We have an integrator who wants a slurry microtunnelling machine for one contractor's site, and expects to take about six a year from us. The ground is sand, silt and clay below the water table, with cobbles up to 350 mm. Nobody can be in the bore during a drive, so the machine has to dig, break the stones down for the slurry line, steer and report from the far end of the pipes.

The site is fixed, so we fit it. The pipe is 1,524 mm outside, and the first one has a 1,440 mm spigot for a steel-collar joint to EN 1916. Slurry goes in and out through 4-inch steel pipe (114.3 mm outside, grooved ends). They have 575, 480 and 120 V, 40 L/min of cooling water, jetting water at 207 bar in a 38 mm line, and a laser in the shaft. The crane is good for 18 t, and the longest thing we can lower is 4.6 m. Their jacking frame pushes up to 7 MN, most of it for friction along the pipes, so tell them what our front end can stand.

At the face we need 230 kNm continuous at 6.5 rpm or better from a 186 kW motor, and it has to stay dry inside with 3 bar of ground water. It must steer 2.5° in any direction and be able to correct its own roll. Settlement is a worry: don't cut more than 30 mm a side beyond the pipe. Try to build it for under $600,000, without their container and jacking frame. How you make it and who you buy from is up to you.

The designer's answer:

**What the ground asks**

Three loads size the machine. Water at 3 bar on a head 1,550 across pushes with π/4 × 1.55² × 0.3 MPa = 570 kN. The head needs 230 kNm, and I allow 289 kNm for a jam. The third load is the jacking force that reaches the front shield. The frame's 7 MN is mostly pipe friction, so I size the steering joint for a stated share and have the jacks tripped there.

Six machines a year at this price will not carry much tooling. The shield is therefore cut, rolled and welded plate, and gearbox, motor, bearings and valves are bought as they are sold. I pay for casting patterns only where welding would be worse: the rotor, the bearing housing, the nose and the teeth.

**Letting stones in and breaking them**

A closed disc would hold the face better, but clay would pack its slots. I take four spokes, 60 thick, inside a 100 deep rim. Between the rim's pick holders and the tooth tips a ball of about 390 passes, so 350 mm cobbles get in. Thirty-two investment-cast teeth with brazed carbide tips scrape the face. Twenty bought picks cut the gauge at about 1,570 across, which is 23 a side over the 1,524 shell.

Behind the spokes, four arms of 100 mm wear plate turn inside a fixed cone. A cone rolled in one piece from 30 mm plate of 450 HB would be hard to bend down to a 300 throat radius. Twenty flat panels at 45° can be plasma-cut and welded up without rolling, with gussets behind their seams. The seven lowest panels hold 49 ports of 52 mm. They stop what is still too big for the slurry pipe, whose bore is 97.3.

For clay, four jets with 3 mm orifices work at 207 bar. Water leaves at about 203 m/s, so with a flow factor of 0.8 they take some 275 L/min.

**Turning the head**

A ring gear with several motors would leave the middle open, but nobody needs to pass there. Its seals might run on a 1,000 diameter, against 290 on a central shaft, so about 3.4 times as much lip would face the slurry. I choose the shaft. The motor gives 186 kW at 1,780 rpm, or 998 Nm; through 242:1 and 95.5% that is 230 kNm at 7.4 rpm.

The shaft is quenched and tempered 42CrMo4. It is thinnest at the 222 relief before the gearbox spline, where 289 kNm gives 135 MPa in shear. Two spherical roller bearings carry the side load, and a 29352 thrust bearing takes the face load. Its collar bears on a narrow step from 280 to 260. Chamfers leave 5,045 mm² there, so 2.3 MN gives 456 MPa. That is about where tempered bar yields, so both thrust shoulders are induction hardened and then ground.

The gearbox flange holds by friction: 24 M24 bolts × 300 kN × 0.15 × 0.395 m = 427 kNm. That lets me use the gearbox unmodified. Eight 30 mm dowels carry the torque from bearing housing to bulkhead: 289 kNm / (8 × 0.395 m) = 91 kN each, or 129 MPa in shear. At the front, six M36 screws clamp the head with 2,850 kN, against the 1,131 kN with which the steering cylinders can pull and the cone's push of 910 kN. The nose covers them.

Three 10 bar lip seals run on a hard-chromed sleeve. A lantern ring feeds grease between them.

**The joint that steers**

Four steering cylinders, at top, bottom and sides, would be easy to command, but the lowest would land on the clean-out door. Three also define a plane without fighting each other. A 140 bore at 500 bar gives about 770 kN, so the three give 2.3 MN, and that is the limit I state for the joint. Water takes 0.57 MN of it and leaves 1.73 MN for cutting and for friction on the front shield. On a 560 radius, 3° needs 560 × sin 3° = 29.3 of travel each way; the 60 stroke covers it in any direction.

Each cylinder end has a maintenance-free spherical bearing on a 90 pin between two lugs. Bending is 770 kN × 164 mm / 8 = 15.8 kNm, or 221 MPa, in hardened 42CrMo4.

A bronze band on the rear spigot centres the front shield and lets it tilt. A 5 bar lip seal lies on each side of it, with grease between. Cutting torque crosses on two tongues between jaws. Welded parts will not share evenly, so either tongue can take the peak alone: 289 kNm / 0.61 m, about 470 kN, which the band then takes sideways.

Against roll, two blades swing out of the middle can, to about 97 beyond the shell. Each cylinder pulls 32 kN on a 123 lever, which gives 4 kNm, or 9 kN at the tip.

**Lines that must cross the joint and be broken for every pipe**

All service connections sit at the tail. Water and jetting go to one panel and electricity to the other, with a different socket size for each voltage. The slurry pipes end in cut grooves for the site's couplings. Four bought ball valves stop, bypass and redirect the flow; without power, an accumulator switches the flow to bypass.

The two slurry hoses bow one over the other under the motor, with slack for the whole stroke. Grommeted hangers carry the long lines. Cooling water runs through the motor jacket and then the gearbox jacket; 40 L/min takes away 17 kW with a rise of 6 K. The laser target hangs above the motor line, where the beam is free.

**Putting it together**

The cone is built on the bulkhead, and the front cans are welded round it. A furnace would soften the wear plate, so the weldment is relieved by vibration. The drive's seat and the joint's seal track are then ground in one chucking. Shaft, bearings and housing go in from behind as a cartridge, followed by gearbox and cylinders. The middle can slides on and its pins are fitted from inside; only then does the motor go on. The tail is equipped on its own and bolted on, and the head comes last. Picks can be changed from the front once the machine is out of the ground.

**Check against the request**

- Pipe, slurry and supply connections: met. The tail collar takes the 1,440 spigot with 2 of play on the radius.
- 230 kNm at 6.5 rpm from 186 kW: speed met, at 7.4 rpm. The torque isn't shown: it passes by 0.3% on an assumed efficiency, before seal drag. The gearbox maker must confirm his losses, or gear lower; 273:1 still gives 6.5 rpm.
- Cobbles of 350: they pass the head, which clears about 390. Breaking them is to be tested.
- Water at 3 bar: to be tested. The seals are rated for it, with 10 bar on the shaft and 5 bar in the joint.
- Steering 2.5°: met, 3° in any direction.
- Overcut below 30: met by the picks, about 23. The blades' two slots reach 97 when out; I have to ask the buyer whether they count.
- Length and mass: met, 4,128 mm of 4,600 and 16.3 t of 18, before slings.
- Roll correction: to be tested in the ground. The blades' grip depends on the soil, and is first to be worked out against the head's 230 kNm.
- Unmanned drive: sensors, camera and remote valves are drawn; the control program isn't in the model yet, and has to be written.
- Jacking: the steering joint stands 2.3 MN, not 7. The site must trip its jacks on our cylinder pressures, each one's as well as their sum: an off-centre push brings one to 770 kN early.
- Cost: not costed; it needs pricing against the $600,000 before release. Plate construction, flat cone panels and the unmodified gearbox serve it.

Some weak spots stay open. The slurry pipe's bore is only 1.9 times the ports, so gravel can bridge in it; the ports must shrink unless a flow trial clears 52 mm stones. At a steady 2.3 MN the thrust bearing's life is (2,220/2,300)^(10/3) million turns, about 2,000 h; the buyer has yet to name his hours. The gearbox flange needs a friction of 0.10 at peak torque, so its faces must go together bare and degreased. The rear steering pins cannot be reached until the motor is off; can the site work that way?

design.py (build123d, millimetres) builds the pieces and their assembly, and ends with product, the parts list, where each made piece names the folder of its shop programs. Its other words: bodies: what moves as one, the first standing still; joins: how the copies of a body hold; joints: a tree, each at 0 in the pose drawn; loops: pins that close a linkage; couples: gears, screws, belts and cables; cables: drawn only; order: each copy with the way it comes from, and how far; show: about six seconds of the product at work; stands: false if it is held, hung or bolted down; mounted: what a wall, door or bench holds; yearly: how many are made in a year; spec: the ratings, loads, sizes and flows of such a product; drives: what moves each axis; tools: tool points with their payload; unit: two parts of one bought reducer or screw; tolerances: datums, sizes and fits that matter, by piece. Part 1 of 5:

FILE: design.py
"""Slurry microtunnelling machine for 1524 mm pipe, with a centre drive and a four-spoke soft-ground head.

A station is a distance behind the face of the spokes. A clock angle runs from the top, clockwise as seen from the front.
"""

from collections import namedtuple
from math import atan2, ceil, cos, degrees, hypot, pi, radians, sin, sqrt, tan

from build123d import *


AXIS_Z = 784
LENGTH = 4128
WELD_GAP = 0.2
FIT_UP = 2  # on the diameter of a hole that a raw tube is welded into
GRIP = 0.04  # of a press fit, on the radius
LEAD_IN = 1

# Shells
SHELL_R = 762
SHELL_WALL = 40
BORE_R = SHELL_R - SHELL_WALL
WALL_R = BORE_R - WELD_GAP  # of brackets that are laid against the wall
RING_GAP, RING_BEVEL = 1.5, 7  # a ring clears the ovality of its rolled can; its bevels lead it in and take the welds
RING_R = BORE_R - RING_GAP
NIB_R, NIB_CLOCKS = 60, (60, 180, 300)  # three nibs, dressed to the can's girth, centre a ring even in an oval can
NOSE_H = 100
NOSE_CAN = (106, 800)
SKIRT_CAN = (NOSE_CAN[1], 1460)
SEAM_BEVEL, SEALING_RUN = 35, 3  # the seam between them is welded right through from inside, and sealed from outside
SHELL_PLUG_D, SHELL_PLUG_STATION, SHELL_PLUG_CLOCKS = 80, 750, (-17, 17)
MIDDLE_CAN = (1550, 2488)
TAIL_CAN = (2491, 3880)
ADAPTER = (3883, LENGTH - NOSE_H)
EYE_STATIONS, SPARE_EYE_STATION = (880, 3745), 2700
EYE_THREAD, EYE_SHANK, EYE_TURN = 48, 68, 25
EYE_BOSS_D, EYE_BOSS_H = 100, 95  # the front one ends just over the top cylinder's eye

# Head
RIM_R, RIM_WALL, RIM_DEPTH = 775, 45, 100
RIM_BORE_R = RIM_R - RIM_WALL
RIM_HOLE_D, RIM_HOLE_CLOCKS = 16, (-145, 145)
SPOKE_T, SPOKE_ROOT, SPOKE_FLARE, SPOKE_BLEND = 60, 72, 0.093, 80  # half width on the axis, and its rise along the spoke
SPOKES = (0, 90, 180, 270)
FIRST_TOOTH = (210, 170, 305, 260)  # staggered, so that the tracks overlap
TOOTH_PITCH, TOOTH_INSET, GAUGE_TOOTH_R = 178, 4, 746
TOOTH_W, TOOTH_ROUND, TOOTH_GAP = 64, 6, 0.15  # the gap takes up the stub of the gate
TOOTH_SIDE = [(-47, 0), (30, 0), (44, 24), (44, 50), (22, 50), (-47, 20)]
TIP_AT, TIP_SIDE, TIP_W = (34, 36), [(0, 0, LEAD_IN), (11, 0), (14, 10), (0, 14)], 58
POCKET_FROM, POCKET_W, POCKET_DEPTH, POCKET_CORNER = 622, 132, 48, 20
PICK_CLOCKS = [spoke + turn for spoke in SPOKES for turn in (-2.9, 2.9, 39.8, 45, 50.2)]
PICK_LEAN, PICK_REACH, PICK_SHANK = 45, 58, 22
HOLDER_D, HOLDER_L, HOLDER_SUNK = 50, 62, 45  # it lies half sunk in the rim, whose inner edge crosses its axis so far from its back
BAR_W, BAR_H, BAR_ROUND, BAR_L, LONG_BAR_L = 16, 12, 3, 80, 110
SPOKE_BARS = ((299, 477), (259, 437, 570), (394, 572), (349, 527))
RIM_BAR_CLOCKS = [spoke + turn for spoke in SPOKES for turn in (17.5, 33, 57, 72.5)]
RIM_BAR_R, HUB_BAR_R, HUB_BAR_CLOCKS = 762, 139, (0, 120, 240)
NOSE_FLAT_R, NOSE_RIDGE_R, NOSE_SKIRT, NOSE_TIP_R = 128, 143, 6, 33
DOME_R, DOME_H = 26, 13  # the nose's rounded point
NOSE_PILOT_D, NOSE_PILOT_H, NOSE_PLAY, NOSE_DRAFT, NOSE_BOLT_R, NOSE_SEAT = 200, 12, 0.1, 0.2, 76, 16.5
NOSE_SEAL, BONDED_SEAL_T = (210, 5), 1.5  # they keep slurry out of the spline
ROTOR_FRONT_R, ROTOR_SHOULDER, ROTOR_BLEND = 175, (310, 330), 80
ROTOR_MOUTH, ROTOR_HUB_END, HUB_SKIRT_END = (316, 520), 385, 415
ROTOR_SPIGOT_H = 8  # it centres the spoke cross
HEAD_SCREW, HEAD_SCREW_L, HEAD_SCREW_R, HEAD_SCREWS = 36, 180, 70, 6  # they clamp with 2850 kN; the cone pushes with 910 kN, and the cylinders pull 1131
HEAD_PILOT_R, HEAD_PILOT_L, HUB_PLAY = 115, 30, 0.03  # the hub bears on this pilot before the spline and on the sleeve behind it, which take its tilt
ROTOR_RIB_D, ROTOR_RIB_CLOCKS = 30, [spoke + turn for spoke in SPOKES for turn in (22.5, 45, 67.5)]
ARM_T, ARM_INNER, ARM_NOTCH = 100, 495, 10  # the radius at which an arm's inner edge meets its spoke
ARM_FOOT, ARM_WINDOW = 25, 135  # its foot runs forward along the rotor; the window's flat back lies so far behind the spoke
Arm = namedtuple("Arm", "clocks radius station step steps")  # its first tooth, and the stair of teeth that follows the cone from there
CRUSHER_ARM = Arm((90, 270), 630, 115, 85, 4)
SWEEPER_ARM = Arm((0, 180), 670, 155, 50, 7)  # a tooth passes 46 over each row of ports and 19 over the ribs

# Crusher cone
PANELS, PANEL_T, CONE_SLOPE = 20, 30, 45
PANEL_TURN = 360 / PANELS
CONE_MOUTH = (690, 200)  # radius and station of a panel's outer edge
CONE_THROAT_R = 300
PANEL_L = (CONE_MOUTH[0] - CONE_THROAT_R) / sin(radians(CONE_SLOPE))
THROAT_STATION = CONE_MOUTH[1] + PANEL_L * cos(radians(CONE_SLOPE))
CONE_RING_T, THROAT_RING_T, THROAT_BORE_R = 20, 25, 273
HATCH_PITCH, HATCH_DEPTH, HATCH_VEE, HATCH_ANGLE = 30, 1.5, 120, 40
PORT_D, PORT_SPOTS = 52, [(55, 0), (120, -40), (120, 40), (195, -36), (195, 36), (265, 0), (340, 0)]
PORT_CLOCKS = [126 + PANEL_TURN * k for k in range(7)]
FEED_CLOCKS, JET_CLOCKS = (-54, 54), (-90, -18, 18, 90)
HATCHED_CLOCKS = (-108, -72, -36, 0, 36, 72, 108)
FEED_R, FEED_TUBE, OVAL = 580, (76.1, 7), (88, 62)
JET_R, JET_TUBE, NOZZLE_THREAD = 550, (30, 5), 20
ORIFICE, NOZZLE_BORE = 3, 8  # four jets take 275 L/min at 207 bar
RIB_D, RIB_FROM, RIB_L = 28, 30, 350
CONE_GUSSET_T, CONE_GUSSET_DEPTH, CONE_GUSSET_FOOT_R = 25, 130, 290

# Bulkhead and head drive
BULKHEAD = (700, 800)
DRIVE_SEAT = BULKHEAD[1] - 3  # faced after welding
STUB_END, HOSE_END_L, JET_SOCKET_L = 825, 100, 22
SLURRY_STUB_R, SLURRY_STUB_CLOCKS = 600, (-158, 158)
DOOR_R, DOOR_D, DOOR_T, DOOR_HOLE, DOOR_BOLT_R = 580, 230, 25, 130, 92
GASKET_T, GASKET_SQUEEZE = 2, 0.5  # as bolted up, and how much thicker the sheet is
SPLINE_MODULE, SPLINE_ANGLE, SPLINE_SHIFT, SPLINE_PLAY = 6, 20, 0.8, 0.2  # the stub teeth of JIS D 2001, since the shop has no 30 degree hob for DIN 5480
HEAD_TEETH, GEARBOX_TEETH, SPLINE_LEAD_IN = 41, 38, 3
HEAD_SPLINE_D, GEARBOX_SPLINE_D = ((teeth + 2) * SPLINE_MODULE for teeth in (HEAD_TEETH, GEARBOX_TEETH))
HEAD_SPLINE_R, GEARBOX_SPLINE_R = (d / 2 - 0.1 * SPLINE_MODULE for d in (HEAD_SPLINE_D, GEARBOX_SPLINE_D))
HUB_BORE_R, OUTPUT_BORE_R = (d / 2 - SPLINE_MODULE for d in (HEAD_SPLINE_D, GEARBOX_SPLINE_D))
SHAFT = (180, 1175)
FRONT_SPLINE_END, REAR_SPLINE_START = 331, 1067
FRONT_RELIEF_R, REAR_RELIEF_R, RELIEF_ROUND = 120, 111, 8  # where the hob runs out
SLEEVE_SEAT, COLLAR, SLEEVE_R, SLEEVE_BORE_R, COLLAR_R = ROTOR_HUB_END + 1, 510, 145, 130, 148
SLEEVE_FILLET, SEAT_FILLET = 5, 3  # at the shaft's shoulders, where it bends at every turn; 3 is the most that the 23056 takes
SLEEVE_UNDER = 0.07  # on the radius: its chrome and its press fit bring the sleeve up to size
Bearing = namedtuple("Bearing", "station bore outside width")
FRONT_BEARING = Bearing(535, 280, 420, 106)  # 23056
THRUST_BEARING = Bearing(665, 260, 420, 95)  # 29352, C 2220 kN, C0 8300 kN
PULL_BEARING = Bearing(810, 260, 360, 60)  # 29252, turned round: it holds the head against the cone's push and the cylinders' pull
REAR_BEARING = Bearing(870, 260, 400, 104)  # 23052
THRUST_COLLAR_R, SPACER_R, WASHER_SHORT = 168, 142, 5  # a shaft washer ends so far short of its bearing's height
LOCKNUT_W, THREAD_END = 34, 1012
KEYWAY_W, KEYWAY_DEPTH, KEYWAY_FROM, CLIP_W, CLIP_T = 22, 8, 992, 19.8, 4  # for the nut's MS 30 locking clip, ISO 2982-2
THRUST_SPRINGS, PULL_SPRINGS = (190, 18), (165, 12)  # radius and count; 4.6 and 3 kN keep the rollers of the two thrust bearings loaded
SPRING_POCKET_D, SPRING_L = 14, 30
HOUSING = (527, 980)
HOUSING_NOSE_R, HOUSING_PILOT_R, HOUSING_BOSS_R, HOUSING_THROAT_R, PILOT_PLAY = 262, 280, 240, 150, 0.05
FLANGE_R, FLANGE_END, FLANGE_BOLT_R, FLANGE_BOLTS = 430, 890, 395, 24
FLANGE_SEAL = (600, 6)
CARRIER, CARRIER_R, CARRIER_BOLT_R, CARRIER_BOLTS, CARRIER_PILOT_H = (433, 533), HOUSING_NOSE_R, 241, 12, 6
CARRIER_SEAL, GREASE_SEAL = (430, 5), (27, 2.5)
SEAL_R, SEAL_W, CLAMP_T = 165, 18, 15
GREASE_CLOCK, GREASE_STATION = 52.5, 845
OIL_CLOCKS, OIL_STATION, OIL_PLUG = (-22.5, 157.5), 855, 20  # filler and drain of the bearings
FLANGE_DOWEL, FLANGE_DOWELS = 30, 8  # they carry the cutting torque from housing to bulkhead in shear, in holes that are reamed through both once these are screwed together
DOWEL_GRIP = 0.03  # the bulkhead's holes are reamed P7, so that no dowel walks out
GEARBOX_DOWEL_HOLE = 31  # ISO 273 fine: its pilot alone centres the gearbox; the dowels clock it, and catch it if a jam slips the flange
GEARBOX_WASHER_BORE, GEARBOX_WASHER_D, GEARBOX_WASHER_T = 25, 44, 4  # ISO 7089
GEARBOX_FLANGE_T, MOTOR_FACE, MOTOR_L, MOTOR_R, MOTOR_BOLT_R = 60, 1900, 1000, 290, 300
GEAR_RATIO = 242

# Steering joint
PIVOT, STEER_ANGLE = 1320, 3
CYLINDER_CLOCKS, CYLINDER_R, FRONT_PIN, REAR_PIN = (0, 120, 240), 560, 910, 1440
LUG_T, LUG_GAP, LUG_R, LUG_FOOT = 50, 62, 90, 190
LUG_H = FRONT_PIN - BULKHEAD[1]
PIN_D, PIN_GRIP = 90, LUG_GAP + 2 * LUG_T
PIN_L, PIN_HEAD_D, PIN_HEAD_T = PIN_GRIP + 11, 100, 10
PIN_GROOVE_AT, PIN_GROOVE_R, PIN_GROOVE_W, PIN_CLIP_R, PIN_CLIP_T = PIN_GRIP + 0.5, 43.25, 3.15, 51.5, 3  # DIN 471
EYE_T, EYE_R, EYE_H, EYE_FOOT, EYE_BORE = 50, 100, 105, 82, 130
EYE_BEVEL = 22  # on both sides of its foot, which is welded right through
CYLINDER_BORE, STROKE, ROD_D, BARREL_D, BARREL_L = 140, 60, 100, 190, 255
ROD_GROUND_D = ROD_D - 0.1  # f8 with its chrome
GLAND_L, GLAND_HEAD, GLAND_THREAD, PISTON_L, ROD_THREAD = 90, 20, 150, 50, 60
BARREL_DEPTH = GLAND_L + STROKE + PISTON_L
BARREL_MOUTH = REAR_PIN - EYE_H - BARREL_L
PISTON_STATION = BARREL_MOUTH + GLAND_L + STROKE / 2
ROD_L = PISTON_STATION - FRONT_PIN - EYE_H
SEAL_TRACK_FROM, TRACK_R, TRACK_LEAD_IN = 1220, 726, (9, 25)  # bored 4 deep, and ground after welding; the lead-in slopes at 20 degrees
SPIGOT_FROM, SPIGOT_BORE_R, SPIGOT_R, LAND_R, LANDS_END = PIVOT - 67, 672, 712, 718, PIVOT + 65
BAND_W, BAND_T, BAND_ROUND, BAND_SPLIT, BAND_PLAY = 30, 16, 3, 0.5, 0.5  # the split between two quarters is an angle
BAND_CLOCKS, BAND_SCREW_TURNS, BAND_COUNTERSINK, SUNK_HEAD_D = (0, 90, 180, 270), (-30, 30), 22, 17.92  # ISO 10642 M8
JOINT_SEAL_W, JOINT_SEAL_H, JOINT_SEAL_R, JOINT_SEAL_OFF = 26, 30, 704, 36.5  # the floor of its groove, and how far before and behind the pivot it lies
JOINT_GREASE_CLOCKS, JOINT_GREASE_STATION = (-45, 45, 135, 225), PIVOT + 19
SPIGOT_HOLD_R, SPIGOT_HOLD_D = 688, 16  # four holes along its wall bolt it down for machining
THRUST_RING_T, THRUST_OPENING_R, PAD_R, PAD_W = 80, 640, 455, 240
THRUST_GUSSET_L = 400
KEY_CLOCKS, KEY_T, KEY_PLAY, KEY_FROM, JAW_T, JAW_FROM = (-90, 90), 180, 4, 950, 70, 1280  # one tongue alone bears the peak torque

# Joints of the shell
SECTION_T, SECTION_BORE_R, SECTION_BOLT_R, SECTION_BOLTS = 40, 620, 668, 20
SECTION_JOINTS = ((MIDDLE_CAN[1] + TAIL_CAN[0]) / 2, (TAIL_CAN[1] + ADAPTER[0]) / 2)  # the faced flanges bear on each other there
REGISTER_R, REGISTER_H, REGISTER_PLAY = 640, 6, 0.1
SECTION_SEAL, SECTION_DOWEL, SECTION_DOWELS = (1390, 8), 30, 4
PIPE_SPIGOT_R, BELL_LEAD_IN = 720, (7, 20)  # a steel-collar joint to EN 1916, for the 1440 spigot of the first 1524 pipe
PIPE_SEAL_STATION, PIPE_SEAL_W, PIPE_SEAL_R, PIPE_LIP_R = 3960, 36, 738, 714
ADAPTER_HOLD_R, ADAPTER_HOLD_D = 750, 13  # four holes along its wall bolt it down for boring
PACKER_T, PACKERS = 18, 4

# Anti-roll wings
WING_CLOCKS, WING_STATION, WING_T, WING_REACH = (-60, 60), 1800, 60, 430
WING_PIVOT_R, WING_BOSS, WING_SWING, WING_SLOT = 600, 70, 15, (-90, 416)
WING_BOX_W, WING_SIDE_T, WING_FRAME, WING_HEX, HEX_PLAY = 65, 25, 30, 60, 0.1
BUSH_D, BUSH_FLANGE, JOURNALS = 90, 12.5, (55, 72)
LEVER_T, LEVER_PIN, WING_ANCHOR, STUD_D, WING_EYE_W = 30, (-17, -129), (330, -60), 32, 30
WING_SIDE_OUT = WING_BOX_W / 2 + WING_SIDE_T
LEVER_AT = WING_SIDE_OUT + BUSH_FLANGE + 2
WING_EYE_AT = LEVER_AT + LEVER_T + 2

# Slurry lines
PIPE_D, PIPE_WALL = 114.3, 8.5  # 4 inch, schedule 80
PIPE_FLANGE_D, PIPE_FLANGE_T, PIPE_BOLT_R = 229, 24, 95.25  # ASME B16.5, class 150
VALVE_L, TEE_L, NIPPLE_L, SPOOL_L, HOSE_TAIL_L, TAIL_PIPE_L = 160, 105, 100, 180, 200, 270
SLURRY_HOSE, FEED_HOSE, FEED_BORE, SHANK_L = (110, 134), (45, 57), 38, 75  # bore and outside of each hose; its tails are turned to its bore
VALVE_FACE = VALVE_L / 2 + GASKET_T
PIPE_X, PIPE_Z = VALVE_FACE + NIPPLE_L + TEE_L, -460
SELECTOR_STATION = 3000
STOP_STATION = SELECTOR_STATION + 2 * VALVE_FACE + SPOOL_L
BYPASS_STATION = STOP_STATION + VALVE_FACE + NIPPLE_L + TEE_L
SADDLE_STATIONS, SADDLE_T, CAP_BOLT, CAP_H = (3157, 3780), 30, 80, 30

# Equipment
SHELF_X, SHELF_Z, SHELF_W, SHELF_T, SHELF = 548, -150, 310, 10, (2750, 3760)
GUSSET_STATIONS = (2850, 3650)
Unit = namedtuple("Unit", "station across along")  # where it stands on its shelf, and the spacing of its screws
VALVE_BANK, POWER_PACK = Unit(2990, 140, 410), Unit(3490, 200, 420)
GREASE_PUMP, REAR_LEVEL, JUNCTION = Unit(2850, 140, 140), Unit(3010, 90, 0), Unit(3370, 270, 400)
HUB_FEET = 170
REAR_HUB = Unit(3300, 0, HUB_FEET)  # it hangs under the right shelf
FOOT_T = 10
BOX_W, BOX_L, BOX_H, BOX_T, BOX_FRAME_W, LID_T = 240, 440, 170, 4, 20, 4
BOX_SOCKETS = [(x, z) for z in (60, 115) for x in (-75, -25, 25, 75)]
BOARD_W, BOARD_L, BOARD_T, BOARD_INSET, STANDOFF_H = 100, 130, 1.6, 5, 10
BOARD_SPOTS, SUPPLY_SPOT, RELAY_SPOT = [(-52, -105), (52, -105)], (0, 35), (-5, -18)
SWITCH_SPOTS = [(x, 130) for x in (-78, -26, 26, 78)]  # the breaker, then the contactors: stop, sump pump, power pack
TERMINAL_PITCH, TERMINAL_H = 5.08, 11
TERMINALS = {"supply": (-29, 55), "bus": (-7, 55), "inputs": (22, 55), "outputs A": (-20, -55), "outputs B": (20, -55)}
STOP_BUTTON_SPOT, EARTH_SPOT = (0, -100), (-97, 182)
MAINS_SOCKETS, SPARE_SOCKETS = (0, 12, 15), (9, 10, 11)
HANGER_STATION, HANGER_T, HANGER_W, HANGER_LOW = 3240, 15, 600, 350
TARGET_UP, TARGET_BOLT, INSTRUMENT_BOLT = 460, 60, 50
INSTRUMENT_SPOTS = {"Camera": (580, -200), "Lamp": (580, 200), "Gas detector": (430, -200)}
SERVICE_CLOCKS, SERVICE_STATION, SERVICE_T, SERVICE_R = (-55, 55), 3770, 15, 550
SERVICE_SMALL, SERVICE_LARGE = (-125, -55, 125), 35
MANIFOLD_CLOCK, HUB_CLOCK, FRONT_LEVEL_CLOCK, FRONT_UNIT_R = -36, 36, 72, 580
MANIFOLD = (190, 60, 50)
BOND_CLOCK, BOND_R = -72, 680  # the bolts of the earth strap that crosses the steering joint
Strap = namedtuple("Strap", "clocks radius hole")  # a hose hanger: where its eye lies, and the hole for its grommet
LONG_STRAP, SHORT_STRAP, STRAP_STATION, STRAP_T, STRAP_RIM = Strap((-36, 36), 458, 66), Strap((-26, 95), 580, 38), 2100, 10, 14


# ---------------------------------------------------------------- places and patterns

FLIP = Rot(X=180)
ORIGIN = Plane((0, 0, AXIS_Z), x_dir=(0, 0, 1), z_dir=(0, 1, 0)).location


def at(station, clock=0, radius=0, side=0):
    """z runs rearward along the bore and x outward at that clock angle."""
    return ORIGIN * Rot(Z=clock) * Pos(radius, side, station)


def radial(station, clock, radius=0, side=0):
    """For plates that stand edgewise: x rearward, y outward, z clockwise."""
    return at(station, clock, radius, side) * Plane((0, 0, 0), x_dir=(0, 0, 1), z_dir=(0, 1, 0)).location


def polar(radius, angle):
    return radius * cos(radians(angle)), radius * sin(radians(angle))


def circle_of(radius, count, first=0):
    return [polar(radius, first + 360 * k / count) for k in range(count)]


def corners(across, along, x=0, y=0):
    """The screws of a foot: four, or two where they stand in one row."""
    return sorted({(x + i * across / 2, y + j * along / 2) for i in (-1, 1) for j in (-1, 1)})


def rise(radius, side):
    """How high a circle of that radius stands, so far to the side of its middle."""
    return sqrt(radius**2 - side**2)


def span(stations):
    return stations[1] - stations[0]


# ---------------------------------------------------------------- holes

PITCH = {3: 0.5, 4: 0.7, 5: 0.8, 6: 1, 8: 1.25, 10: 1.5, 12: 1.75, 16: 2, 20: 2.5, 24: 3, 36: 4, 48: 5}
CLEAR = {4: 4.5, 6: 6.6, 8: 9, 10: 11, 12: 13.5, 16: 17.5, 20: 22, 24: 26, 36: 39}
DOWN, UP = (0, 0, -1), (0, 0, 1)
Bore = namedtuple("Bore", "at along d depth tap thread pitch reamed", defaults=(0, 0, 0, False))


def drilled(spots, z, d, depth, along=DOWN, reamed=False):
    return [Bore((x, y, z), along, d, depth, reamed=reamed) for x, y in spots]


def thread(place, along, d, length, pitch=None, depth=None):
    """A tapped hole, drilled three pitches deeper than its thread."""
    pitch = pitch or PITCH[d]
    return Bore(tuple(place), tuple(along), round(d - pitch + 0.001, 1), depth or length + 3 * pitch, d, length, pitch)


def tapped(spots, z, d, length, along=DOWN, pitch=None):
    return [thread((x, y, z), along, d, length, pitch) for x, y in spots]


def drill(holes):
    """Cuts the holes into the part that is being built, each with its drill point."""
    tools = []
    for hole in holes:
        r = hole.d / 2
        mouth = [(hole.tap / 2, 0), (hole.tap / 2, hole.thread), (r, hole.thread)] if hole.tap else [(r, 0)]
        section = half_section([(0, 0), *mouth, (r, hole.depth), (0, hole.depth + r * tan(radians(31)))])
        tools.append(Plane(hole.at, z_dir=hole.along) * Solid.revolve(section.face(), 360, Axis.Z))
    add(tools, mode=Mode.SUBTRACT)


# ---------------------------------------------------------------- sketches

def chamfered(points):
    """A corner (r, z, c) becomes the two ends of its chamfer."""
    out = []
    for before, corner, after in zip(points[-1:] + points[:-1], points, points[1:] + points[:1]):
        if len(corner) == 2:
            out.append(tuple(corner))
            continue
        for other in (before, after):
            share = corner[2] / hypot(other[0] - corner[0], other[1] - corner[1])
            out.append((corner[0] + (other[0] - corner[0]) * share, corner[1] + (other[1] - corner[1]) * share))
    return out


def outline(points, plane=Plane.XY):
    with BuildSketch(plane) as sketch:
        with BuildLine():
            Polyline(*dict.fromkeys(chamfered(points)), close=True)
        make_face()
    return sketch.sketch


def half_section(points):
    return outline(points, Plane.XZ)


def annulus(inner, outer):
    with BuildSketch() as sketch:
        Circle(outer)
        Circle(inner, mode=Mode.SUBTRACT)
    return sketch.sketch


def against_wall(points, centre):
    """A bracket's outline, trimmed to the inside of a can about that centre."""
    with BuildSketch() as sketch:
        add(outline(points))
        with Locations(centre):
            Circle(WALL_R, mode=Mode.INTERSECT)
    return sketch.sketch


def nibbed(bore_r=BORE_R, clocks=NIB_CLOCKS):
    """The outline of a plate that is welded into that bore."""
    with BuildSketch() as sketch:
        Circle(bore_r - RING_GAP)
        with Locations([polar(bore_r - WELD_GAP - NIB_R, clock) for clock in clocks]):
            Circle(NIB_R)
    return sketch.sketch


def sleeve_section(inner, outer, length, edge=LEAD_IN):
    return [(inner, 0, edge), (outer, 0, edge), (outer, length, edge), (inner, length, edge)]


def groove(r, floor, start, width):
    """Four corners of a groove, for a section that runs toward +z there."""
    return [(r, start), (floor, start), (floor, start + width), (r, start + width)]


def face_groove(seal, z, way):
    """Corners of an O-ring's groove in a face, from the inside out; the ring grips the inner wall and is squeezed by a fifth."""
    bore, cord = seal
    inner, outer, floor = bore / 2 + 0.1 * cord, bore / 2 + 1.5 * cord, z + way * 0.8 * cord
    return [(inner, z), (inner, floor), (outer, floor), (outer, z)]


SEAL_CORD = 5
SEAL_DEPTH, SEAL_GROOVE = 0.84 * SEAL_CORD, 1.4 * SEAL_CORD  # of an O-ring's groove in a shaft or a bore


def spline_sketch(teeth, play):
    """Involute spline to JIS D 2001: the shaft with play below zero, the gaps in a bored hub with play above."""
    angle, pitch_r = radians(SPLINE_ANGLE), SPLINE_MODULE * teeth / 2
    base_r = pitch_r * cos(angle)
    root, tip = pitch_r - 0.2 * SPLINE_MODULE, pitch_r + (1.15 if play > 0 else 0.9) * SPLINE_MODULE
    thickness = (pi / 2 + 2 * SPLINE_SHIFT * tan(angle)) * SPLINE_MODULE + play

    def half_angle(r):
        roll = rise(r, base_r) / base_r
        return degrees(thickness / 2 / pitch_r + tan(angle) - angle - roll + atan2(roll, 1))

    foot = [(root, 0.5), (root + 0.5, 0)] if play < 0 else [(root, 0)]  # the shaft's root is rounded
    flank = [*foot, ((root + tip) / 2, 0), (tip, 0)]
    return [polar(r, 360 * (k + 0.5) / teeth + way * (half_angle(r) + degrees(wider / r))) for k in range(teeth) for way in (-1, 1) for r, wider in flank[::-way]]


def ring(inner, outer, height, holes=()):
    with BuildPart() as part:
        extrude(annulus(inner, outer), height)
        if holes:
            drill(holes)
    return part.part


def turned(section, holes=()):
    with BuildPart() as part:
        revolve(half_section(section), Axis.Z)
        if holes:
            drill(holes)
    return part.part


def can_ring(section, holes=()):
    """A turned ring whose rim is cut back to its nibs."""
    with BuildPart() as part:
        revolve(half_section(section), Axis.Z)
        extrude(nibbed(), SHELL_R, both=True, mode=Mode.INTERSECT)
        if holes:
            drill(holes)
    return part.part


def plate(sketch, thickness, holes=()):
    with BuildPart() as part:
        extrude(sketch, thickness, dir=UP)
        if holes:
            drill(holes)
    return part.part


def gasket(sketch, gap=GASKET_T):
    """As cut, before its bolts squeeze it into the gap."""
    with BuildPart() as part:
        with BuildSketch(Plane.XY.offset(-GASKET_SQUEEZE / 2)):
            add(sketch)
        extrude(amount=gap + GASKET_SQUEEZE)
    return part.part


def break_edges(part, radius, *heights, size=LEAD_IN):
    """A lead-in on the round edges of that radius, at those heights."""
    chamfer([e for e in part.edges().filter_by(GeomType.CIRCLE) if abs(e.radius - radius) < 0.01 and any(abs(e.arc_center.Z - z) < 0.01 for z in heights)], size)


STANDING = (Align.CENTER, Align.CENTER, Align.MIN)


# ---------------------------------------------------------------- cutter head

def spoke_half_width(along):
    return SPOKE_ROOT + SPOKE_FLARE * along


CROSS_NIB_CLOCKS, CROSS_BEVEL = [spoke + 8 for spoke in SPOKES], 5  # the rim springs over one nib on each spoke


def cross_sketch(stock=0):
    with BuildSketch() as sketch:
        with PolarLocations(0, len(SPOKES)):
            Polygon((0, -SPOKE_ROOT), (RIM_R, -spoke_half_width(RIM_R)), (RIM_R, spoke_half_width(RIM_R)), (0, SPOKE_ROOT), align=None)
        fillet(sketch.vertices().sort_by_distance((0, 0, 0))[:4], SPOKE_BLEND)
        add(nibbed(RIM_BORE_R + stock, CROSS_NIB_CLOCKS), mode=Mode.INTERSECT)
        Circle(NOSE_PILOT_D / 2 - stock, mode=Mode.SUBTRACT)
    return sketch.sketch


PLUG_SPOTS = [polar(along, spoke) for spoke, bars in zip(SPOKES, SPOKE_BARS) for along in bars]
PLUG_HOLES = drilled(PLUG_SPOTS, 0, CLEAR[6], SPOKE_T + 2, UP)  # behind the wear bars; they hold the plate on the mill


def make_spoke_cross():
    with BuildPart() as part:
        extrude(cross_sketch(), SPOKE_T)
        revolve(half_section([(0, 0), (RIM_BORE_R, 0, CROSS_BEVEL), (RIM_BORE_R, RIM_DEPTH), (0, RIM_DEPTH)]), Axis.Z, mode=Mode.INTERSECT)
        with BuildSketch():  # a pocket for two picks in the end of each spoke
            with PolarLocations(POCKET_FROM + POCKET_W, len(SPOKES)):
                RectangleRounded(2 * POCKET_W, POCKET_W, POCKET_CORNER)
        extrude(amount=POCKET_DEPTH, mode=Mode.SUBTRACT)
        break_edges(part, NOSE_PILOT_D / 2, 0)
        revolve(half_section(face_groove(NOSE_SEAL, 0, 1)), Axis.Z, mode=Mode.SUBTRACT)
        drill(PLUG_HOLES)
    return part.part


LEAN = radians(PICK_LEAN)
HOLDER_SEATS = [Bore((*polar(RIM_BORE_R + HOLDER_SUNK * sin(LEAN), clock), -HOLDER_SUNK * cos(LEAN)), (*polar(-sin(LEAN), clock), cos(LEAN)), HOLDER_D, 2 * HOLDER_SUNK) for clock in PICK_CLOCKS]
RIM_HOLES = [Bore((*polar(RIM_R, clock), RIM_DEPTH / 2), (*polar(-1, clock), 0), RIM_HOLE_D, RIM_WALL + 2) for clock in RIM_HOLE_CLOCKS]


def make_rim():
    return ring(RIM_BORE_R, RIM_R, RIM_DEPTH, HOLDER_SEATS + RIM_HOLES)


ROTOR_SLOPE = (ROTOR_SHOULDER[0] - ROTOR_FRONT_R) / (ROTOR_SHOULDER[1] - SPOKE_T)
BREAKER = (32, 90, 45)  # a breaker lug's reach, width and thickness
BREAKER_SPOTS = circle_of(ROTOR_MOUTH[0] + 18, len(SPOKES))
HUB_R, HUB_SKIRT_R, HUB_PILOT_R = 180, SLEEVE_R + HUB_PLAY, HEAD_PILOT_R + HUB_PLAY  # the skirt also seals on the sleeve, and forms a labyrinth with the clamp ring
ROTOR_SPIGOT_R, WEB_T = NOSE_PILOT_D / 2 - NOSE_PLAY, SHAFT[0] - SPOKE_T  # the hub's web is screwed to the end of the shaft
CHIP_GROOVE_R, CHIP_GROOVE = 136, (WEB_T + 25, WEB_T + 45)  # where the slotting tool runs out
WEB_RECESS_R, WEB_RECESS_FLOOR = 38, 50  # behind the thread for the screw that jacks the head off


def rotor_casting(stock=0):
    """The bell and its hub, with stock on the faces that are machined. Its origin lies on its front face."""
    shoulder, mouth, hub, skirt = (station - SPOKE_T for station in (ROTOR_SHOULDER[1], ROTOR_MOUTH[1], ROTOR_HUB_END + stock, HUB_SKIRT_END + stock))
    rib = rotor_rib()
    with BuildPart() as part:
        with BuildSketch(Plane.XZ) as section:
            Polygon((0, -ROTOR_SPIGOT_H - stock), (ROTOR_SPIGOT_R + stock, -ROTOR_SPIGOT_H - stock), (ROTOR_SPIGOT_R + 1.25 * stock, -stock),
                    (ROTOR_FRONT_R - stock * ROTOR_SLOPE, -stock), (ROTOR_SHOULDER[0], shoulder), (ROTOR_MOUTH[0], mouth), (274, mouth),
                    (268, shoulder + 15), (215, 180), (HUB_R + 6, 180), (HUB_R, skirt), (HUB_SKIRT_R - stock, skirt), (HUB_SKIRT_R - stock, hub), (HUB_BORE_R - stock, hub),
                    (HUB_BORE_R - stock, CHIP_GROOVE[1]), (CHIP_GROOVE_R, CHIP_GROOVE[1]), (CHIP_GROOVE_R, CHIP_GROOVE[0]), (HUB_PILOT_R - stock, CHIP_GROOVE[0]),
                    (HUB_PILOT_R - stock, WEB_T + stock), (WEB_RECESS_R, WEB_T + stock), (WEB_RECESS_R - 2, WEB_RECESS_FLOOR), (0, WEB_RECESS_FLOOR), align=None)
            fillet([v for v in section.vertices() if HUB_R < v.X < 270], 15)
            fillet(section.vertices().sort_by_distance((ROTOR_SHOULDER[0], shoulder, 0))[0], ROTOR_BLEND)
        revolve(axis=Axis.Z)
        add([rib.rotate(Axis.Z, clock) for clock in ROTOR_RIB_CLOCKS])
        with BuildSketch(Plane.XY.offset(mouth)):  # breaker lugs sweep the cone's throat
            with PolarLocations(ROTOR_MOUTH[0], len(SPOKES)):
                RectangleRounded(2 * BREAKER[0], BREAKER[1], 10)
        extrude(amount=-BREAKER[2], taper=2)
    return part.part


def rotor_rib():
    with BuildPart() as part:
        with BuildSketch(Plane((ROTOR_FRONT_R + 30 * ROTOR_SLOPE - 4, 0, 30), z_dir=(ROTOR_SLOPE, 0, 1))):
            Circle(ROTOR_RIB_D / 2)
        extrude(amount=260)
        Cone(294, 300, 260, align=STANDING, mode=Mode.INTERSECT)  # it runs out into the slope, so that the pattern draws
    return part.part


BREAKER_HOLES = drilled(BREAKER_SPOTS, ROTOR_MOUTH[1] - SPOKE_T, CLEAR[6], BREAKER[2] + 2)  # they hold the casting on the mill
NOSE_SPOTS, HEAD_SPOTS = circle_of(NOSE_BOLT_R, 6), circle_of(HEAD_SCREW_R, HEAD_SCREWS, 180 / HEAD_SCREWS)
WEB_HOLES = [*drilled(HEAD_SPOTS, -ROTOR_SPIGOT_H, CLEAR[HEAD_SCREW], ROTOR_SPIGOT_H + WEB_T + 2, UP), *tapped(NOSE_SPOTS, -ROTOR_SPIGOT_H, 16, 38, UP),
             *tapped([(0, 0)], -ROTOR_SPIGOT_H, HEAD_SCREW, ROTOR_SPIGOT_H + WEB_RECESS_FLOOR, UP)]


def make_crusher_rotor():
    with BuildPart() as part:
        add(rotor_casting())
        break_edges(part, HUB_SKIRT_R, HUB_SKIRT_END - SPOKE_T)
        break_edges(part, ROTOR_SPIGOT_R, -ROTOR_SPIGOT_H)
        break_edges(part, HUB_BORE_R, ROTOR_HUB_END - SPOKE_T, size=SPLINE_LEAD_IN)  # the teeth's ends clear the fillet of the shaft's relief
        extrude(outline(spline_sketch(HEAD_TEETH, SPLINE_PLAY), Plane.XY.offset(CHIP_GROOVE[1])), ROTOR_HUB_END, dir=UP, mode=Mode.SUBTRACT)
        drill(BREAKER_HOLES + WEB_HOLES)
    return part.part


def arm_sketch(arm):
    """A strut from the back of a spoke to the rotor, with a stair of teeth toward the cone."""
    shoulder, front = ROTOR_SHOULDER[1] - SPOKE_T, ROTOR_FRONT_R - ARM_INNER
    lean = (ROTOR_MOUTH[0] - ROTOR_SHOULDER[0]) / (ROTOR_MOUTH[1] - ROTOR_SHOULDER[1])
    window = [(0, 0), (ARM_WINDOW, -ARM_WINDOW), (ARM_WINDOW, front + ARM_FOOT + ROTOR_SLOPE * ARM_WINDOW), (0, front + ARM_FOOT)]
    crook = (shoulder, ROTOR_SHOULDER[0] - ARM_INNER)
    teeth = [(arm.station - SPOKE_T + k * arm.step, arm.radius - ARM_INNER - k * arm.step) for k in range(arm.steps)]
    notches = [(x, y - arm.step) for x, y in teeth[:-1]]
    heel = (teeth[-1][0], ROTOR_SHOULDER[0] + lean * (teeth[-1][0] - shoulder) - ARM_INNER)
    stair = [corner for pair in zip(teeth, [*notches, heel]) for corner in pair]
    with BuildSketch() as sketch:
        Polygon(*window, (0, front), crook, *stair[::-1], (0, teeth[0][1]), align=None)
        fillet([sketch.vertices().sort_by_distance((*notch, 0))[0] for notch in notches + window[1:3]], ARM_NOTCH)
        fillet(sketch.vertices().sort_by_distance((*crook, 0))[0], ROTOR_BLEND)
    return sketch.sketch


def make_crusher_arm():
    return plate(arm_sketch(CRUSHER_ARM), ARM_T)


def make_sweeper_arm():
    return plate(arm_sketch(SWEEPER_ARM), ARM_T)


def nose_level(ridge_r, z):
    """A hexagon whose corners are cut back to flats for the wear bars."""
    flat_r = ridge_r * NOSE_FLAT_R / NOSE_RIDGE_R
    with BuildSketch(Plane.XY.offset(z)) as sketch:
        RegularPolygon(flat_r, 6, major_radius=False, rotation=30)
        RegularPolygon(ridge_r, 6, major_radius=False, mode=Mode.INTERSECT)
    return sketch.sketch


NOSE_COUNTERBORE, PYRAMID_H = 26, NOSE_H - DOME_H


def nose_pyramid():
    with BuildPart() as part:
        loft([nose_level(NOSE_RIDGE_R + NOSE_DRAFT, 0), nose_level(NOSE_RIDGE_R, NOSE_SKIRT), nose_level(NOSE_TIP_R, PYRAMID_H)], ruled=True)
        with BuildSketch(Plane.XZ):
            with BuildLine():
                Polyline((0, NOSE_H), (0, PYRAMID_H), (DOME_R, PYRAMID_H))
                TangentArc((0, NOSE_H), (DOME_R, PYRAMID_H), tangent=(1, 0))
            make_face()
        revolve(axis=Axis.Z)
    return part.part


def make_nose():
    """The centre cutter, and the cover of the screws that hold the head on the shaft."""
    with BuildPart() as part:
        add(nose_pyramid())
        revolve(half_section([(0, 0), (0, -NOSE_PILOT_H), (NOSE_PILOT_D / 2 - NOSE_PLAY, -NOSE_PILOT_H, LEAD_IN), (NOSE_PILOT_D / 2 - NOSE_PLAY, 0)]), Axis.Z)
        with Locations([(x, y, NOSE_SEAT) for x, y in NOSE_SPOTS]):
            Cylinder(NOSE_COUNTERBORE / 2, NOSE_H, align=STANDING, mode=Mode.SUBTRACT)
            Cylinder(CLEAR[16] / 2, NOSE_H, mode=Mode.SUBTRACT)
    return part.part


TOOTH_CORNERS = {2: 8, 4: 20, 5: 8}  # radii on the corners of its side


def tooth_sketch():
    """The tooth's side before the seat for its tip is cut."""
    with BuildSketch() as sketch:
        Polygon(*TOOTH_SIDE, align=None)
        for corner, radius in TOOTH_CORNERS.items():
            fillet(sketch.vertices().sort_by_distance((*TOOTH_SIDE[corner], 0))[0], radius)
    return sketch.sketch

def make_drag_tooth():
    with BuildPart() as part:
        extrude(tooth_sketch(), TOOTH_W)
        fillet([e for e in part.edges().filter_by(Plane.XY) if e.center().Y > 1], TOOTH_ROUND)
        with BuildSketch():
            with Locations(TIP_AT):
                RectangleRounded(TOOTH_W, TOOTH_W, LEAD_IN, align=Align.MIN)
        extrude(amount=TOOTH_W, mode=Mode.SUBTRACT)
    return part.part


def make_carbide_tip():
    return plate(outline(TIP_SIDE), TIP_W)


HOLDER_R = HOLDER_D / 2 - WELD_GAP
HOLDER_SECTION = [(PICK_SHANK / 2, 0), (HOLDER_R, 0, 4), (HOLDER_R, HOLDER_L, 5), (PICK_SHANK / 2, HOLDER_L, LEAD_IN)]


def make_pick_holder():
    """Welded all round its seat, which bears more than the pick's shank does."""
    return turned(HOLDER_SECTION)


def make_pick():
    with BuildPart() as part:
        with BuildSketch(Plane.XZ):
            with BuildLine():
                Polyline((0, PICK_REACH), (0, 2 - HOLDER_L), (PICK_SHANK / 2 - 2, 2 - HOLDER_L), (PICK_SHANK / 2 + GRIP, 4 - HOLDER_L), (PICK_SHANK / 2 + GRIP, 0), (16, 0), (16, 10))
                ThreePointArc((16, 10), (13.5, 31), (8, 51))
                ThreePointArc((8, 51), (5, 56), (0, PICK_REACH))
            make_face()
        revolve(axis=Axis.Z)
    return part.part


def wear_bar(length):
    with BuildPart() as part:
        with BuildSketch(Plane.YZ):
            with Locations((0, BAR_H / 2)):
                RectangleRounded(BAR_W, BAR_H, BAR_ROUND)
        extrude(amount=length / 2, both=True)
    return part.part


def make_wear_bar():
    return wear_bar(BAR_L)


def make_long_wear_bar():
    return wear_bar(LONG_BAR_L)


# ---------------------------------------------------------------- crusher cone and front shield

def panel_half_width(down):
    return (CONE_MOUTH[0] - down * sin(radians(CONE_SLOPE))) * tan(radians(PANEL_TURN / 2))


def down_the_slope(radius):
    return (CONE_MOUTH[0] - radius) / sin(radians(CONE_SLOPE))


def panel_sketch():
    """x runs down the slope from the outer edge."""
    return outline([(0, -panel_half_width(0)), (PANEL_L, -panel_half_width(PANEL_L)), (PANEL_L, panel_half_width(PANEL_L)), (0, panel_half_width(0))])


HATCH_STEP = HATCH_PITCH / sin(radians(HATCH_ANGLE))
HATCH_CROSSINGS = [10 + HATCH_STEP * k for k in range(-2, 13)]  # where the grooves cross the panel's middle


def hatched(sketch):
    """A panel with its working face on z = 0."""
    with BuildPart() as part:
        extrude(sketch, PANEL_T, dir=DOWN)
        mouth = (HATCH_DEPTH + 1) * tan(radians(HATCH_VEE / 2))
        vee = outline([(0, -HATCH_DEPTH), (mouth, 1), (-mouth, 1)], Plane.YZ)
        cutter = extrude(vee, panel_half_width(0) * 2, both=True, mode=Mode.PRIVATE)
        for way in (-1, 1):
            add([Pos(x, 0, 0) * Rot(Z=way * HATCH_ANGLE) * cutter for x in HATCH_CROSSINGS], mode=Mode.SUBTRACT)
    return part.part


def make_cone_panel():
    return hatched(panel_sketch())


JET_SPOT, NOZZLE_WELL_D, NOZZLE_WELL_DEPTH = (down_the_slope(JET_R), 0), 40, 12
JET_HOLES = tapped([JET_SPOT], -NOZZLE_WELL_DEPTH, NOZZLE_THREAD, PANEL_T - NOZZLE_WELL_DEPTH, pitch=1.5)


def make_jet_panel():
    with BuildPart() as part:
        add(hatched(panel_sketch()))
        with Locations((*JET_SPOT, -NOZZLE_WELL_DEPTH)):  # a flat seat for the nozzle's seal, so deep that stones pass over its head
            Cylinder(NOZZLE_WELL_D / 2, PANEL_T, align=STANDING, mode=Mode.SUBTRACT)
        drill(JET_HOLES)
    return part.part


def feed_panel_sketch():
    with BuildSketch() as sketch:
        add(panel_sketch())
        with Locations((down_the_slope(FEED_R), 0)):
            SlotOverall(*OVAL, mode=Mode.SUBTRACT)
    return sketch.sketch


def make_feed_panel():
    return hatched(feed_panel_sketch())


def port_panel_sketch():
    with BuildSketch() as sketch:
        add(panel_sketch())
        with Locations(PORT_SPOTS):
            Circle(PORT_D / 2, mode=Mode.SUBTRACT)
    return sketch.sketch


def make_port_panel():
    with BuildPart() as part:
        extrude(port_panel_sketch(), PANEL_T, dir=DOWN)
    return part.part


def make_cone_rib():
    with BuildPart() as part:
        Cylinder(RIB_D / 2, RIB_L, align=STANDING)
        split(bisect_by=Plane((0, 0, RIB_D / 2), z_dir=(-1, 0, 1)))  # both ends are bevelled, to lead stones over them
        split(bisect_by=Plane((0, 0, RIB_L - RIB_D / 2), z_dir=(-1, 0, -1)))
    return part.part


def cone_ring_sketch():
    with BuildSketch() as sketch:
        add(nibbed())
        RegularPolygon(CONE_MOUTH[0], PANELS, major_radius=False, rotation=PANEL_TURN / 2, mode=Mode.SUBTRACT)
    return sketch.sketch


def make_cone_ring():
    """It is slender enough to be sprung into the mouth of the can."""
    return plate(cone_ring_sketch(), CONE_RING_T)


def throat_ring_sketch():
    with BuildSketch() as sketch:
        RegularPolygon(CONE_THROAT_R, PANELS, major_radius=False, rotation=PANEL_TURN / 2)
        Circle(THROAT_BORE_R, mode=Mode.SUBTRACT)
    return sketch.sketch


def make_throat_ring():
    return plate(throat_ring_sketch(), THROAT_RING_T)


def make_cone_gusset():
    """Backs the seam of two panels and leads the crushing force into the bulkhead; slurry runs round behind it. x is the station, y the radius"""
    seam, outer = radians(PANEL_TURN / 2), rise(RING_R, CONE_GUSSET_T / 2)
    back = sum(behind_panel(CONE_MOUTH[0])) - PANEL_T * cos(radians(CONE_SLOPE)) * sin(seam)**2 + WELD_GAP  # radius and station add up to this along the panels' back edges
    free = back + CONE_GUSSET_DEPTH / sin(radians(CONE_SLOPE))
    ring_back = THROAT_STATION + THROAT_RING_T
    return plate(outline([
        (BULKHEAD[0], CONE_GUSSET_FOOT_R), (BULKHEAD[0], (free - BULKHEAD[0]) / cos(seam)), (free - outer * cos(seam), outer), (back - outer * cos(seam), outer),
        (ring_back, (back - ring_back) / cos(seam)), (ring_back, CONE_GUSSET_FOOT_R)]), CONE_GUSSET_T)


def behind_panel(radius):
    """Radius and station on the back of a panel, behind that radius on its face."""
    slope = radians(CONE_SLOPE)
    return radius + PANEL_T * cos(slope), CONE_MOUTH[1] + down_the_slope(radius) * cos(slope) + PANEL_T * sin(slope)


def cone_tube(size, radius):
    """From the back of a panel, where it is mitred, through the bulkhead."""
    d, wall = size
    with BuildPart() as part:
        with BuildSketch(Plane.XY.offset(-d)):
            Circle(d / 2)
            Circle(d / 2 - wall, mode=Mode.SUBTRACT)
        extrude(amount=d + STUB_END - behind_panel(radius)[1])
        split(bisect_by=Plane((0, 0, 0), z_dir=(cos(radians(CONE_SLOPE)), 0, sin(radians(CONE_SLOPE)))))
    return part.part


def make_feed_tube():
    return cone_tube(FEED_TUBE, FEED_R)


def make_jet_tube():
    return cone_tube(JET_TUBE, JET_R)


def make_feed_reducer():
    """Welded on the end of a feed tube, and reduced to its hose."""
    outer, inner, tail, neck = FEED_TUBE[0] / 2, FEED_TUBE[0] / 2 - FEED_TUBE[1], FEED_HOSE[0] / 2, HOSE_END_L / 2
    return turned([(inner, 0), (outer, 0), (outer, 4), (tail, neck), (tail, HOSE_END_L), (FEED_BORE / 2, HOSE_END_L), (FEED_BORE / 2, neck), (inner, 4)])


NOZZLE_L, NOZZLE_HEAD, NOZZLE_FLATS, NOZZLE_FLAT_FROM = 18, (30, 10), 24, 3
NOZZLE_SECTION = [(NOZZLE_BORE / 2, -NOZZLE_L), (NOZZLE_THREAD / 2, -NOZZLE_L, 1.2), *groove(NOZZLE_THREAD / 2, 8.8, -3, 3)[:3], (NOZZLE_HEAD[0] / 2, 0), (NOZZLE_HEAD[0] / 2, NOZZLE_HEAD[1], 2),
                  (ORIFICE / 2, NOZZLE_HEAD[1]), (ORIFICE / 2, NOZZLE_FLAT_FROM), (NOZZLE_BORE / 2, NOZZLE_FLAT_FROM)]


def make_jet_nozzle():
    with BuildPart() as part:
        revolve(half_section(NOZZLE_SECTION), Axis.Z)
        with BuildSketch(Plane.XY.offset(NOZZLE_FLAT_FROM)):  # a hexagon for a socket spanner
            Circle(NOZZLE_HEAD[0])
            RegularPolygon(NOZZLE_FLATS / 2, 6, major_radius=False, mode=Mode.SUBTRACT)
        extrude(amount=NOZZLE_HEAD[1], mode=Mode.SUBTRACT)
    return part.part


def wall_hole(z, d, clock=0):
    return Bore((*polar(SHELL_R, clock), z), (*polar(-1, clock), 0), d, SHELL_WALL + 4)


NOSE_CAN_HOLES = [wall_hole(SHELL_PLUG_STATION - NOSE_CAN[0], SHELL_PLUG_D, clock) for clock in SHELL_PLUG_CLOCKS]
SHELL_PLUG_SECTION = [(0, -SHELL_WALL), (SHELL_PLUG_D / 2 - WELD_GAP, -SHELL_WALL, LEAD_IN), (SHELL_PLUG_D / 2 - WELD_GAP, 0, 6), (0, 0)]  # the bevel takes the weld


def make_nose_can():
    return turned([(BORE_R, 0), (SHELL_R, 0), (SHELL_R, span(NOSE_CAN), SEALING_RUN), (BORE_R, span(NOSE_CAN))], NOSE_CAN_HOLES)


def make_shell_plug():
    """Closes a hole through which the bulkhead's rim is tacked."""
    return turned(SHELL_PLUG_SECTION)


SKIRT_HOLES = [wall_hole(EYE_STATIONS[0] - SKIRT_CAN[0], EYE_BOSS_D)]
EYE_BOSS_SECTION = [(0, -EYE_BOSS_H), (EYE_BOSS_D / 2 - WELD_GAP, -EYE_BOSS_H, 3), (EYE_BOSS_D / 2 - WELD_GAP, 0, LEAD_IN), (0, 0)]
EYE_BOSS_HOLE = thread((0, 0, 0), DOWN, EYE_THREAD, EYE_SHANK + 8, depth=EYE_SHANK + 18)  # its floor is flat


def make_eye_boss():
    """Set through the shell and welded on both sides: a flat seat for a lifting eye, with a blind hole that lets no ground water in."""
    with BuildPart() as part:
        revolve(half_section(EYE_BOSS_SECTION), Axis.Z)
        CounterBoreHole(EYE_BOSS_HOLE.d / 2, EYE_THREAD / 2, EYE_BOSS_HOLE.thread, EYE_BOSS_HOLE.depth)
    return part.part


SKIRT_L, TRACK_FROM = span(SKIRT_CAN), SEAL_TRACK_FROM - SKIRT_CAN[0]
SKIRT_SECTION = [(BORE_R, 0, SEAM_BEVEL), (SHELL_R, 0), (SHELL_R, SKIRT_L), (TRACK_R + TRACK_LEAD_IN[0], SKIRT_L), (TRACK_R, SKIRT_L - TRACK_LEAD_IN[1]),
                 (TRACK_R, TRACK_FROM), (BORE_R, TRACK_FROM)]


def make_skirt_can():
    """Its rear end is the track of the joint seals, which it covers at every stroke of the cylinders."""
    return turned(SKIRT_SECTION, SKIRT_HOLES)


def around(clock, radius, spots):
    """Spots on the bulkhead, given outward and sideways from a place on it."""
    return [tuple(Vector(radius + out, side).rotate(Axis.Z, clock))[:2] for out, side in spots]


BULKHEAD_T, DRIVE_SEAT_Z, DRIVE_SEAT_R = span(BULKHEAD), DRIVE_SEAT - BULKHEAD[0], FLANGE_R + 5
FLANGE_SPOTS = circle_of(FLANGE_BOLT_R, FLANGE_BOLTS)
HOLDING_SPOTS = circle_of(FLANGE_BOLT_R, 4, 180 / FLANGE_BOLTS)  # hold the housing until the gearbox is on
FLANGE_DOWEL_SPOTS = circle_of(FLANGE_BOLT_R, FLANGE_DOWELS, 5 * 180 / FLANGE_BOLTS)
JACKING_SPOTS = circle_of(FLANGE_BOLT_R, 4, 3 * 180 / FLANGE_BOLTS)  # screws there push the housing off again
DOOR_SPOTS = circle_of(DOOR_BOLT_R, 6)
MANIFOLD_SPOTS, HUB_SPOTS, LEVEL_SPOTS = [(-80, 20), (80, -20)], corners(HUB_FEET, 0), corners(REAR_LEVEL.across, 0)
BOND_SPOT = polar(BOND_R, BOND_CLOCK)
BULKHEAD_HOLES = [
    *tapped(FLANGE_SPOTS, DRIVE_SEAT_Z, 24, 46), *tapped(HOLDING_SPOTS, DRIVE_SEAT_Z, 20, 38), *drilled(FLANGE_DOWEL_SPOTS, DRIVE_SEAT_Z, FLANGE_DOWEL - DOWEL_GRIP, 32, reamed=True),
    *tapped(around(180, DOOR_R, DOOR_SPOTS), BULKHEAD_T, 16, 28), *tapped(around(MANIFOLD_CLOCK, FRONT_UNIT_R, MANIFOLD_SPOTS), BULKHEAD_T, 8, 18),
    *tapped(around(HUB_CLOCK, FRONT_UNIT_R, HUB_SPOTS) + around(FRONT_LEVEL_CLOCK, FRONT_UNIT_R, LEVEL_SPOTS), BULKHEAD_T, 8, 18), *tapped([BOND_SPOT], BULKHEAD_T, 12, 26)]


def tube_holes(radius, clocks, d):
    """Each tube is pushed in by itself, and lies on the bottom of its hole."""
    hole = round(d + FIT_UP)
    return drilled([(x + (hole - d - WELD_GAP) / 2, y) for x, y in (polar(radius, clock) for clock in clocks)], BULKHEAD_T, hole, BULKHEAD_T + 2)


JET_TUBE_HOLES = tube_holes(behind_panel(JET_R)[0], JET_CLOCKS, JET_TUBE[0])
TUBE_HOLES = tube_holes(behind_panel(FEED_R)[0], FEED_CLOCKS, FEED_TUBE[0]) + tube_holes(SLURRY_STUB_R, SLURRY_STUB_CLOCKS, PIPE_D)


BULKHEAD_BEVEL = 20  # its rear edge is welded to the can first


def bulkhead_sketch(stock=0):
    with BuildSketch() as sketch:
        add(nibbed(BORE_R + stock))
        Circle(HOUSING_PILOT_R - stock, mode=Mode.SUBTRACT)
        with Locations(polar(DOOR_R, 180)):
            Circle(DOOR_HOLE / 2, mode=Mode.SUBTRACT)
    return sketch.sketch


def make_bulkhead():
    with BuildPart() as part:
        extrude(bulkhead_sketch(), BULKHEAD_T)
        revolve(half_section([(0, 0), (BORE_R, 0, RING_BEVEL), (BORE_R, BULKHEAD_T, BULKHEAD_BEVEL), (0, BULKHEAD_T)]), Axis.Z, mode=Mode.INTERSECT)
        with Locations((0, 0, DRIVE_SEAT_Z)):
            Cylinder(DRIVE_SEAT_R, BULKHEAD_T, align=STANDING, mode=Mode.SUBTRACT)
        break_edges(part, HOUSING_PILOT_R, DRIVE_SEAT_Z)
        drill(BULKHEAD_HOLES + JET_TUBE_HOLES + TUBE_HOLES)
    return part.part


def disc_sketch(outer, inner=0, spots=(), d=0):
    with BuildSketch() as sketch:
        Circle(outer)
        if inner:
            Circle(inner, mode=Mode.SUBTRACT)
        if spots:
            with Locations(spots):
                Circle(d / 2, mode=Mode.SUBTRACT)
    return sketch.sketch


DOOR_HOLES = drilled(DOOR_SPOTS, DOOR_T, CLEAR[16], DOOR_T + 2) + tapped([(0, 0)], DOOR_T, 20, DOOR_T, pitch=1.5)


def make_door():
    """Closes the clean-out of the slurry chamber, and carries its pressure transducer."""
    return plate(disc_sketch(DOOR_D / 2), DOOR_T, DOOR_HOLES)


def make_door_gasket():
    return gasket(disc_sketch(DOOR_D / 2, DOOR_HOLE / 2, DOOR_SPOTS, CLEAR[16]))


MANIFOLD_OUTLETS = (-57, -19, 19, 57)
MANIFOLD_HOLES = [
    thread((MANIFOLD[0] / 2, 0, MANIFOLD[2] / 2), (-1, 0, 0), 20, 16, 1.5, depth=MANIFOLD[0] - 28),
    *[thread((x, 0, MANIFOLD[2]), DOWN, 16, 12, 1.5, depth=MANIFOLD[2] / 2) for x in MANIFOLD_OUTLETS],
    *drilled(MANIFOLD_SPOTS, MANIFOLD[2], CLEAR[8], MANIFOLD[2] + 2)]


def make_jet_manifold():
    with BuildPart() as part:
        Box(*MANIFOLD, align=STANDING)
        drill(MANIFOLD_HOLES)
    return part.part


# ---------------------------------------------------------------- head drive

def from_station(first, section):
    """A section given in stations, moved to the piece's own origin."""
    return [(r, station - first, *edge) for r, station, *edge in section]


SEAT_R, REAR_SEAT_R, NUT_R = FRONT_BEARING.bore / 2 + GRIP, REAR_BEARING.bore / 2 + GRIP, REAR_BEARING.bore / 2
THRUST_SEAT_R, PULL_SEAT_R = (bearing.outside / 2 + 0.3 for bearing in (THRUST_BEARING, PULL_BEARING))  # their washers are free sideways, and leave the radial load to the other two
FRONT_END, THRUST_END, REAR_END = (bearing.station + bearing.width for bearing in (FRONT_BEARING, THRUST_BEARING, REAR_BEARING))
REAR_SEAT_END = REAR_END - 8
SHAFT_SECTION = from_station(SHAFT[0], [
    (0, SHAFT[0]), (HEAD_PILOT_R, SHAFT[0], 2), (HEAD_PILOT_R, SHAFT[0] + HEAD_PILOT_L), (HEAD_SPLINE_R, SHAFT[0] + HEAD_PILOT_L, SPLINE_LEAD_IN), (HEAD_SPLINE_R, FRONT_SPLINE_END),
    (FRONT_RELIEF_R, FRONT_SPLINE_END), (FRONT_RELIEF_R, SLEEVE_SEAT), (SLEEVE_BORE_R + GRIP, SLEEVE_SEAT, LEAD_IN), (SLEEVE_BORE_R + GRIP, COLLAR), (COLLAR_R, COLLAR, LEAD_IN),
    (COLLAR_R, FRONT_BEARING.station, LEAD_IN), (SEAT_R, FRONT_BEARING.station), (SEAT_R, FRONT_END, LEAD_IN), (REAR_SEAT_R, FRONT_END),
    (REAR_SEAT_R, REAR_SEAT_END), (NUT_R, REAR_SEAT_END + 3), (NUT_R, THREAD_END),
    (REAR_RELIEF_R, THREAD_END), (REAR_RELIEF_R, REAR_SPLINE_START), (GEARBOX_SPLINE_R, REAR_SPLINE_START), (GEARBOX_SPLINE_R, SHAFT[1], SPLINE_LEAD_IN), (0, SHAFT[1])])
SHAFT_FILLETS = from_station(SHAFT[0], [(SLEEVE_BORE_R + GRIP, COLLAR, SLEEVE_FILLET), (SEAT_R, FRONT_BEARING.station, SEAT_FILLET), (REAR_SEAT_R, FRONT_END, SEAT_FILLET)])
SHAFT_SPLINES = [(HEAD_TEETH, HEAD_PILOT_L, FRONT_SPLINE_END + RELIEF_ROUND - SHAFT[0]), (GEARBOX_TEETH, REAR_SPLINE_START - RELIEF_ROUND - SHAFT[0], span(SHAFT))]
SHAFT_THREAD = (REAR_END - SHAFT[0], THREAD_END - SHAFT[0])  # Tr 260 x 4
SHAFT_HARD, SHAFT_SKIN = (520, THRUST_END), 6  # induction hardened over both shoulders of the front bearing's seat, whose narrow lands take the face load
SHAFT_HOLES = tapped(HEAD_SPOTS, 0, HEAD_SCREW, 60, UP)
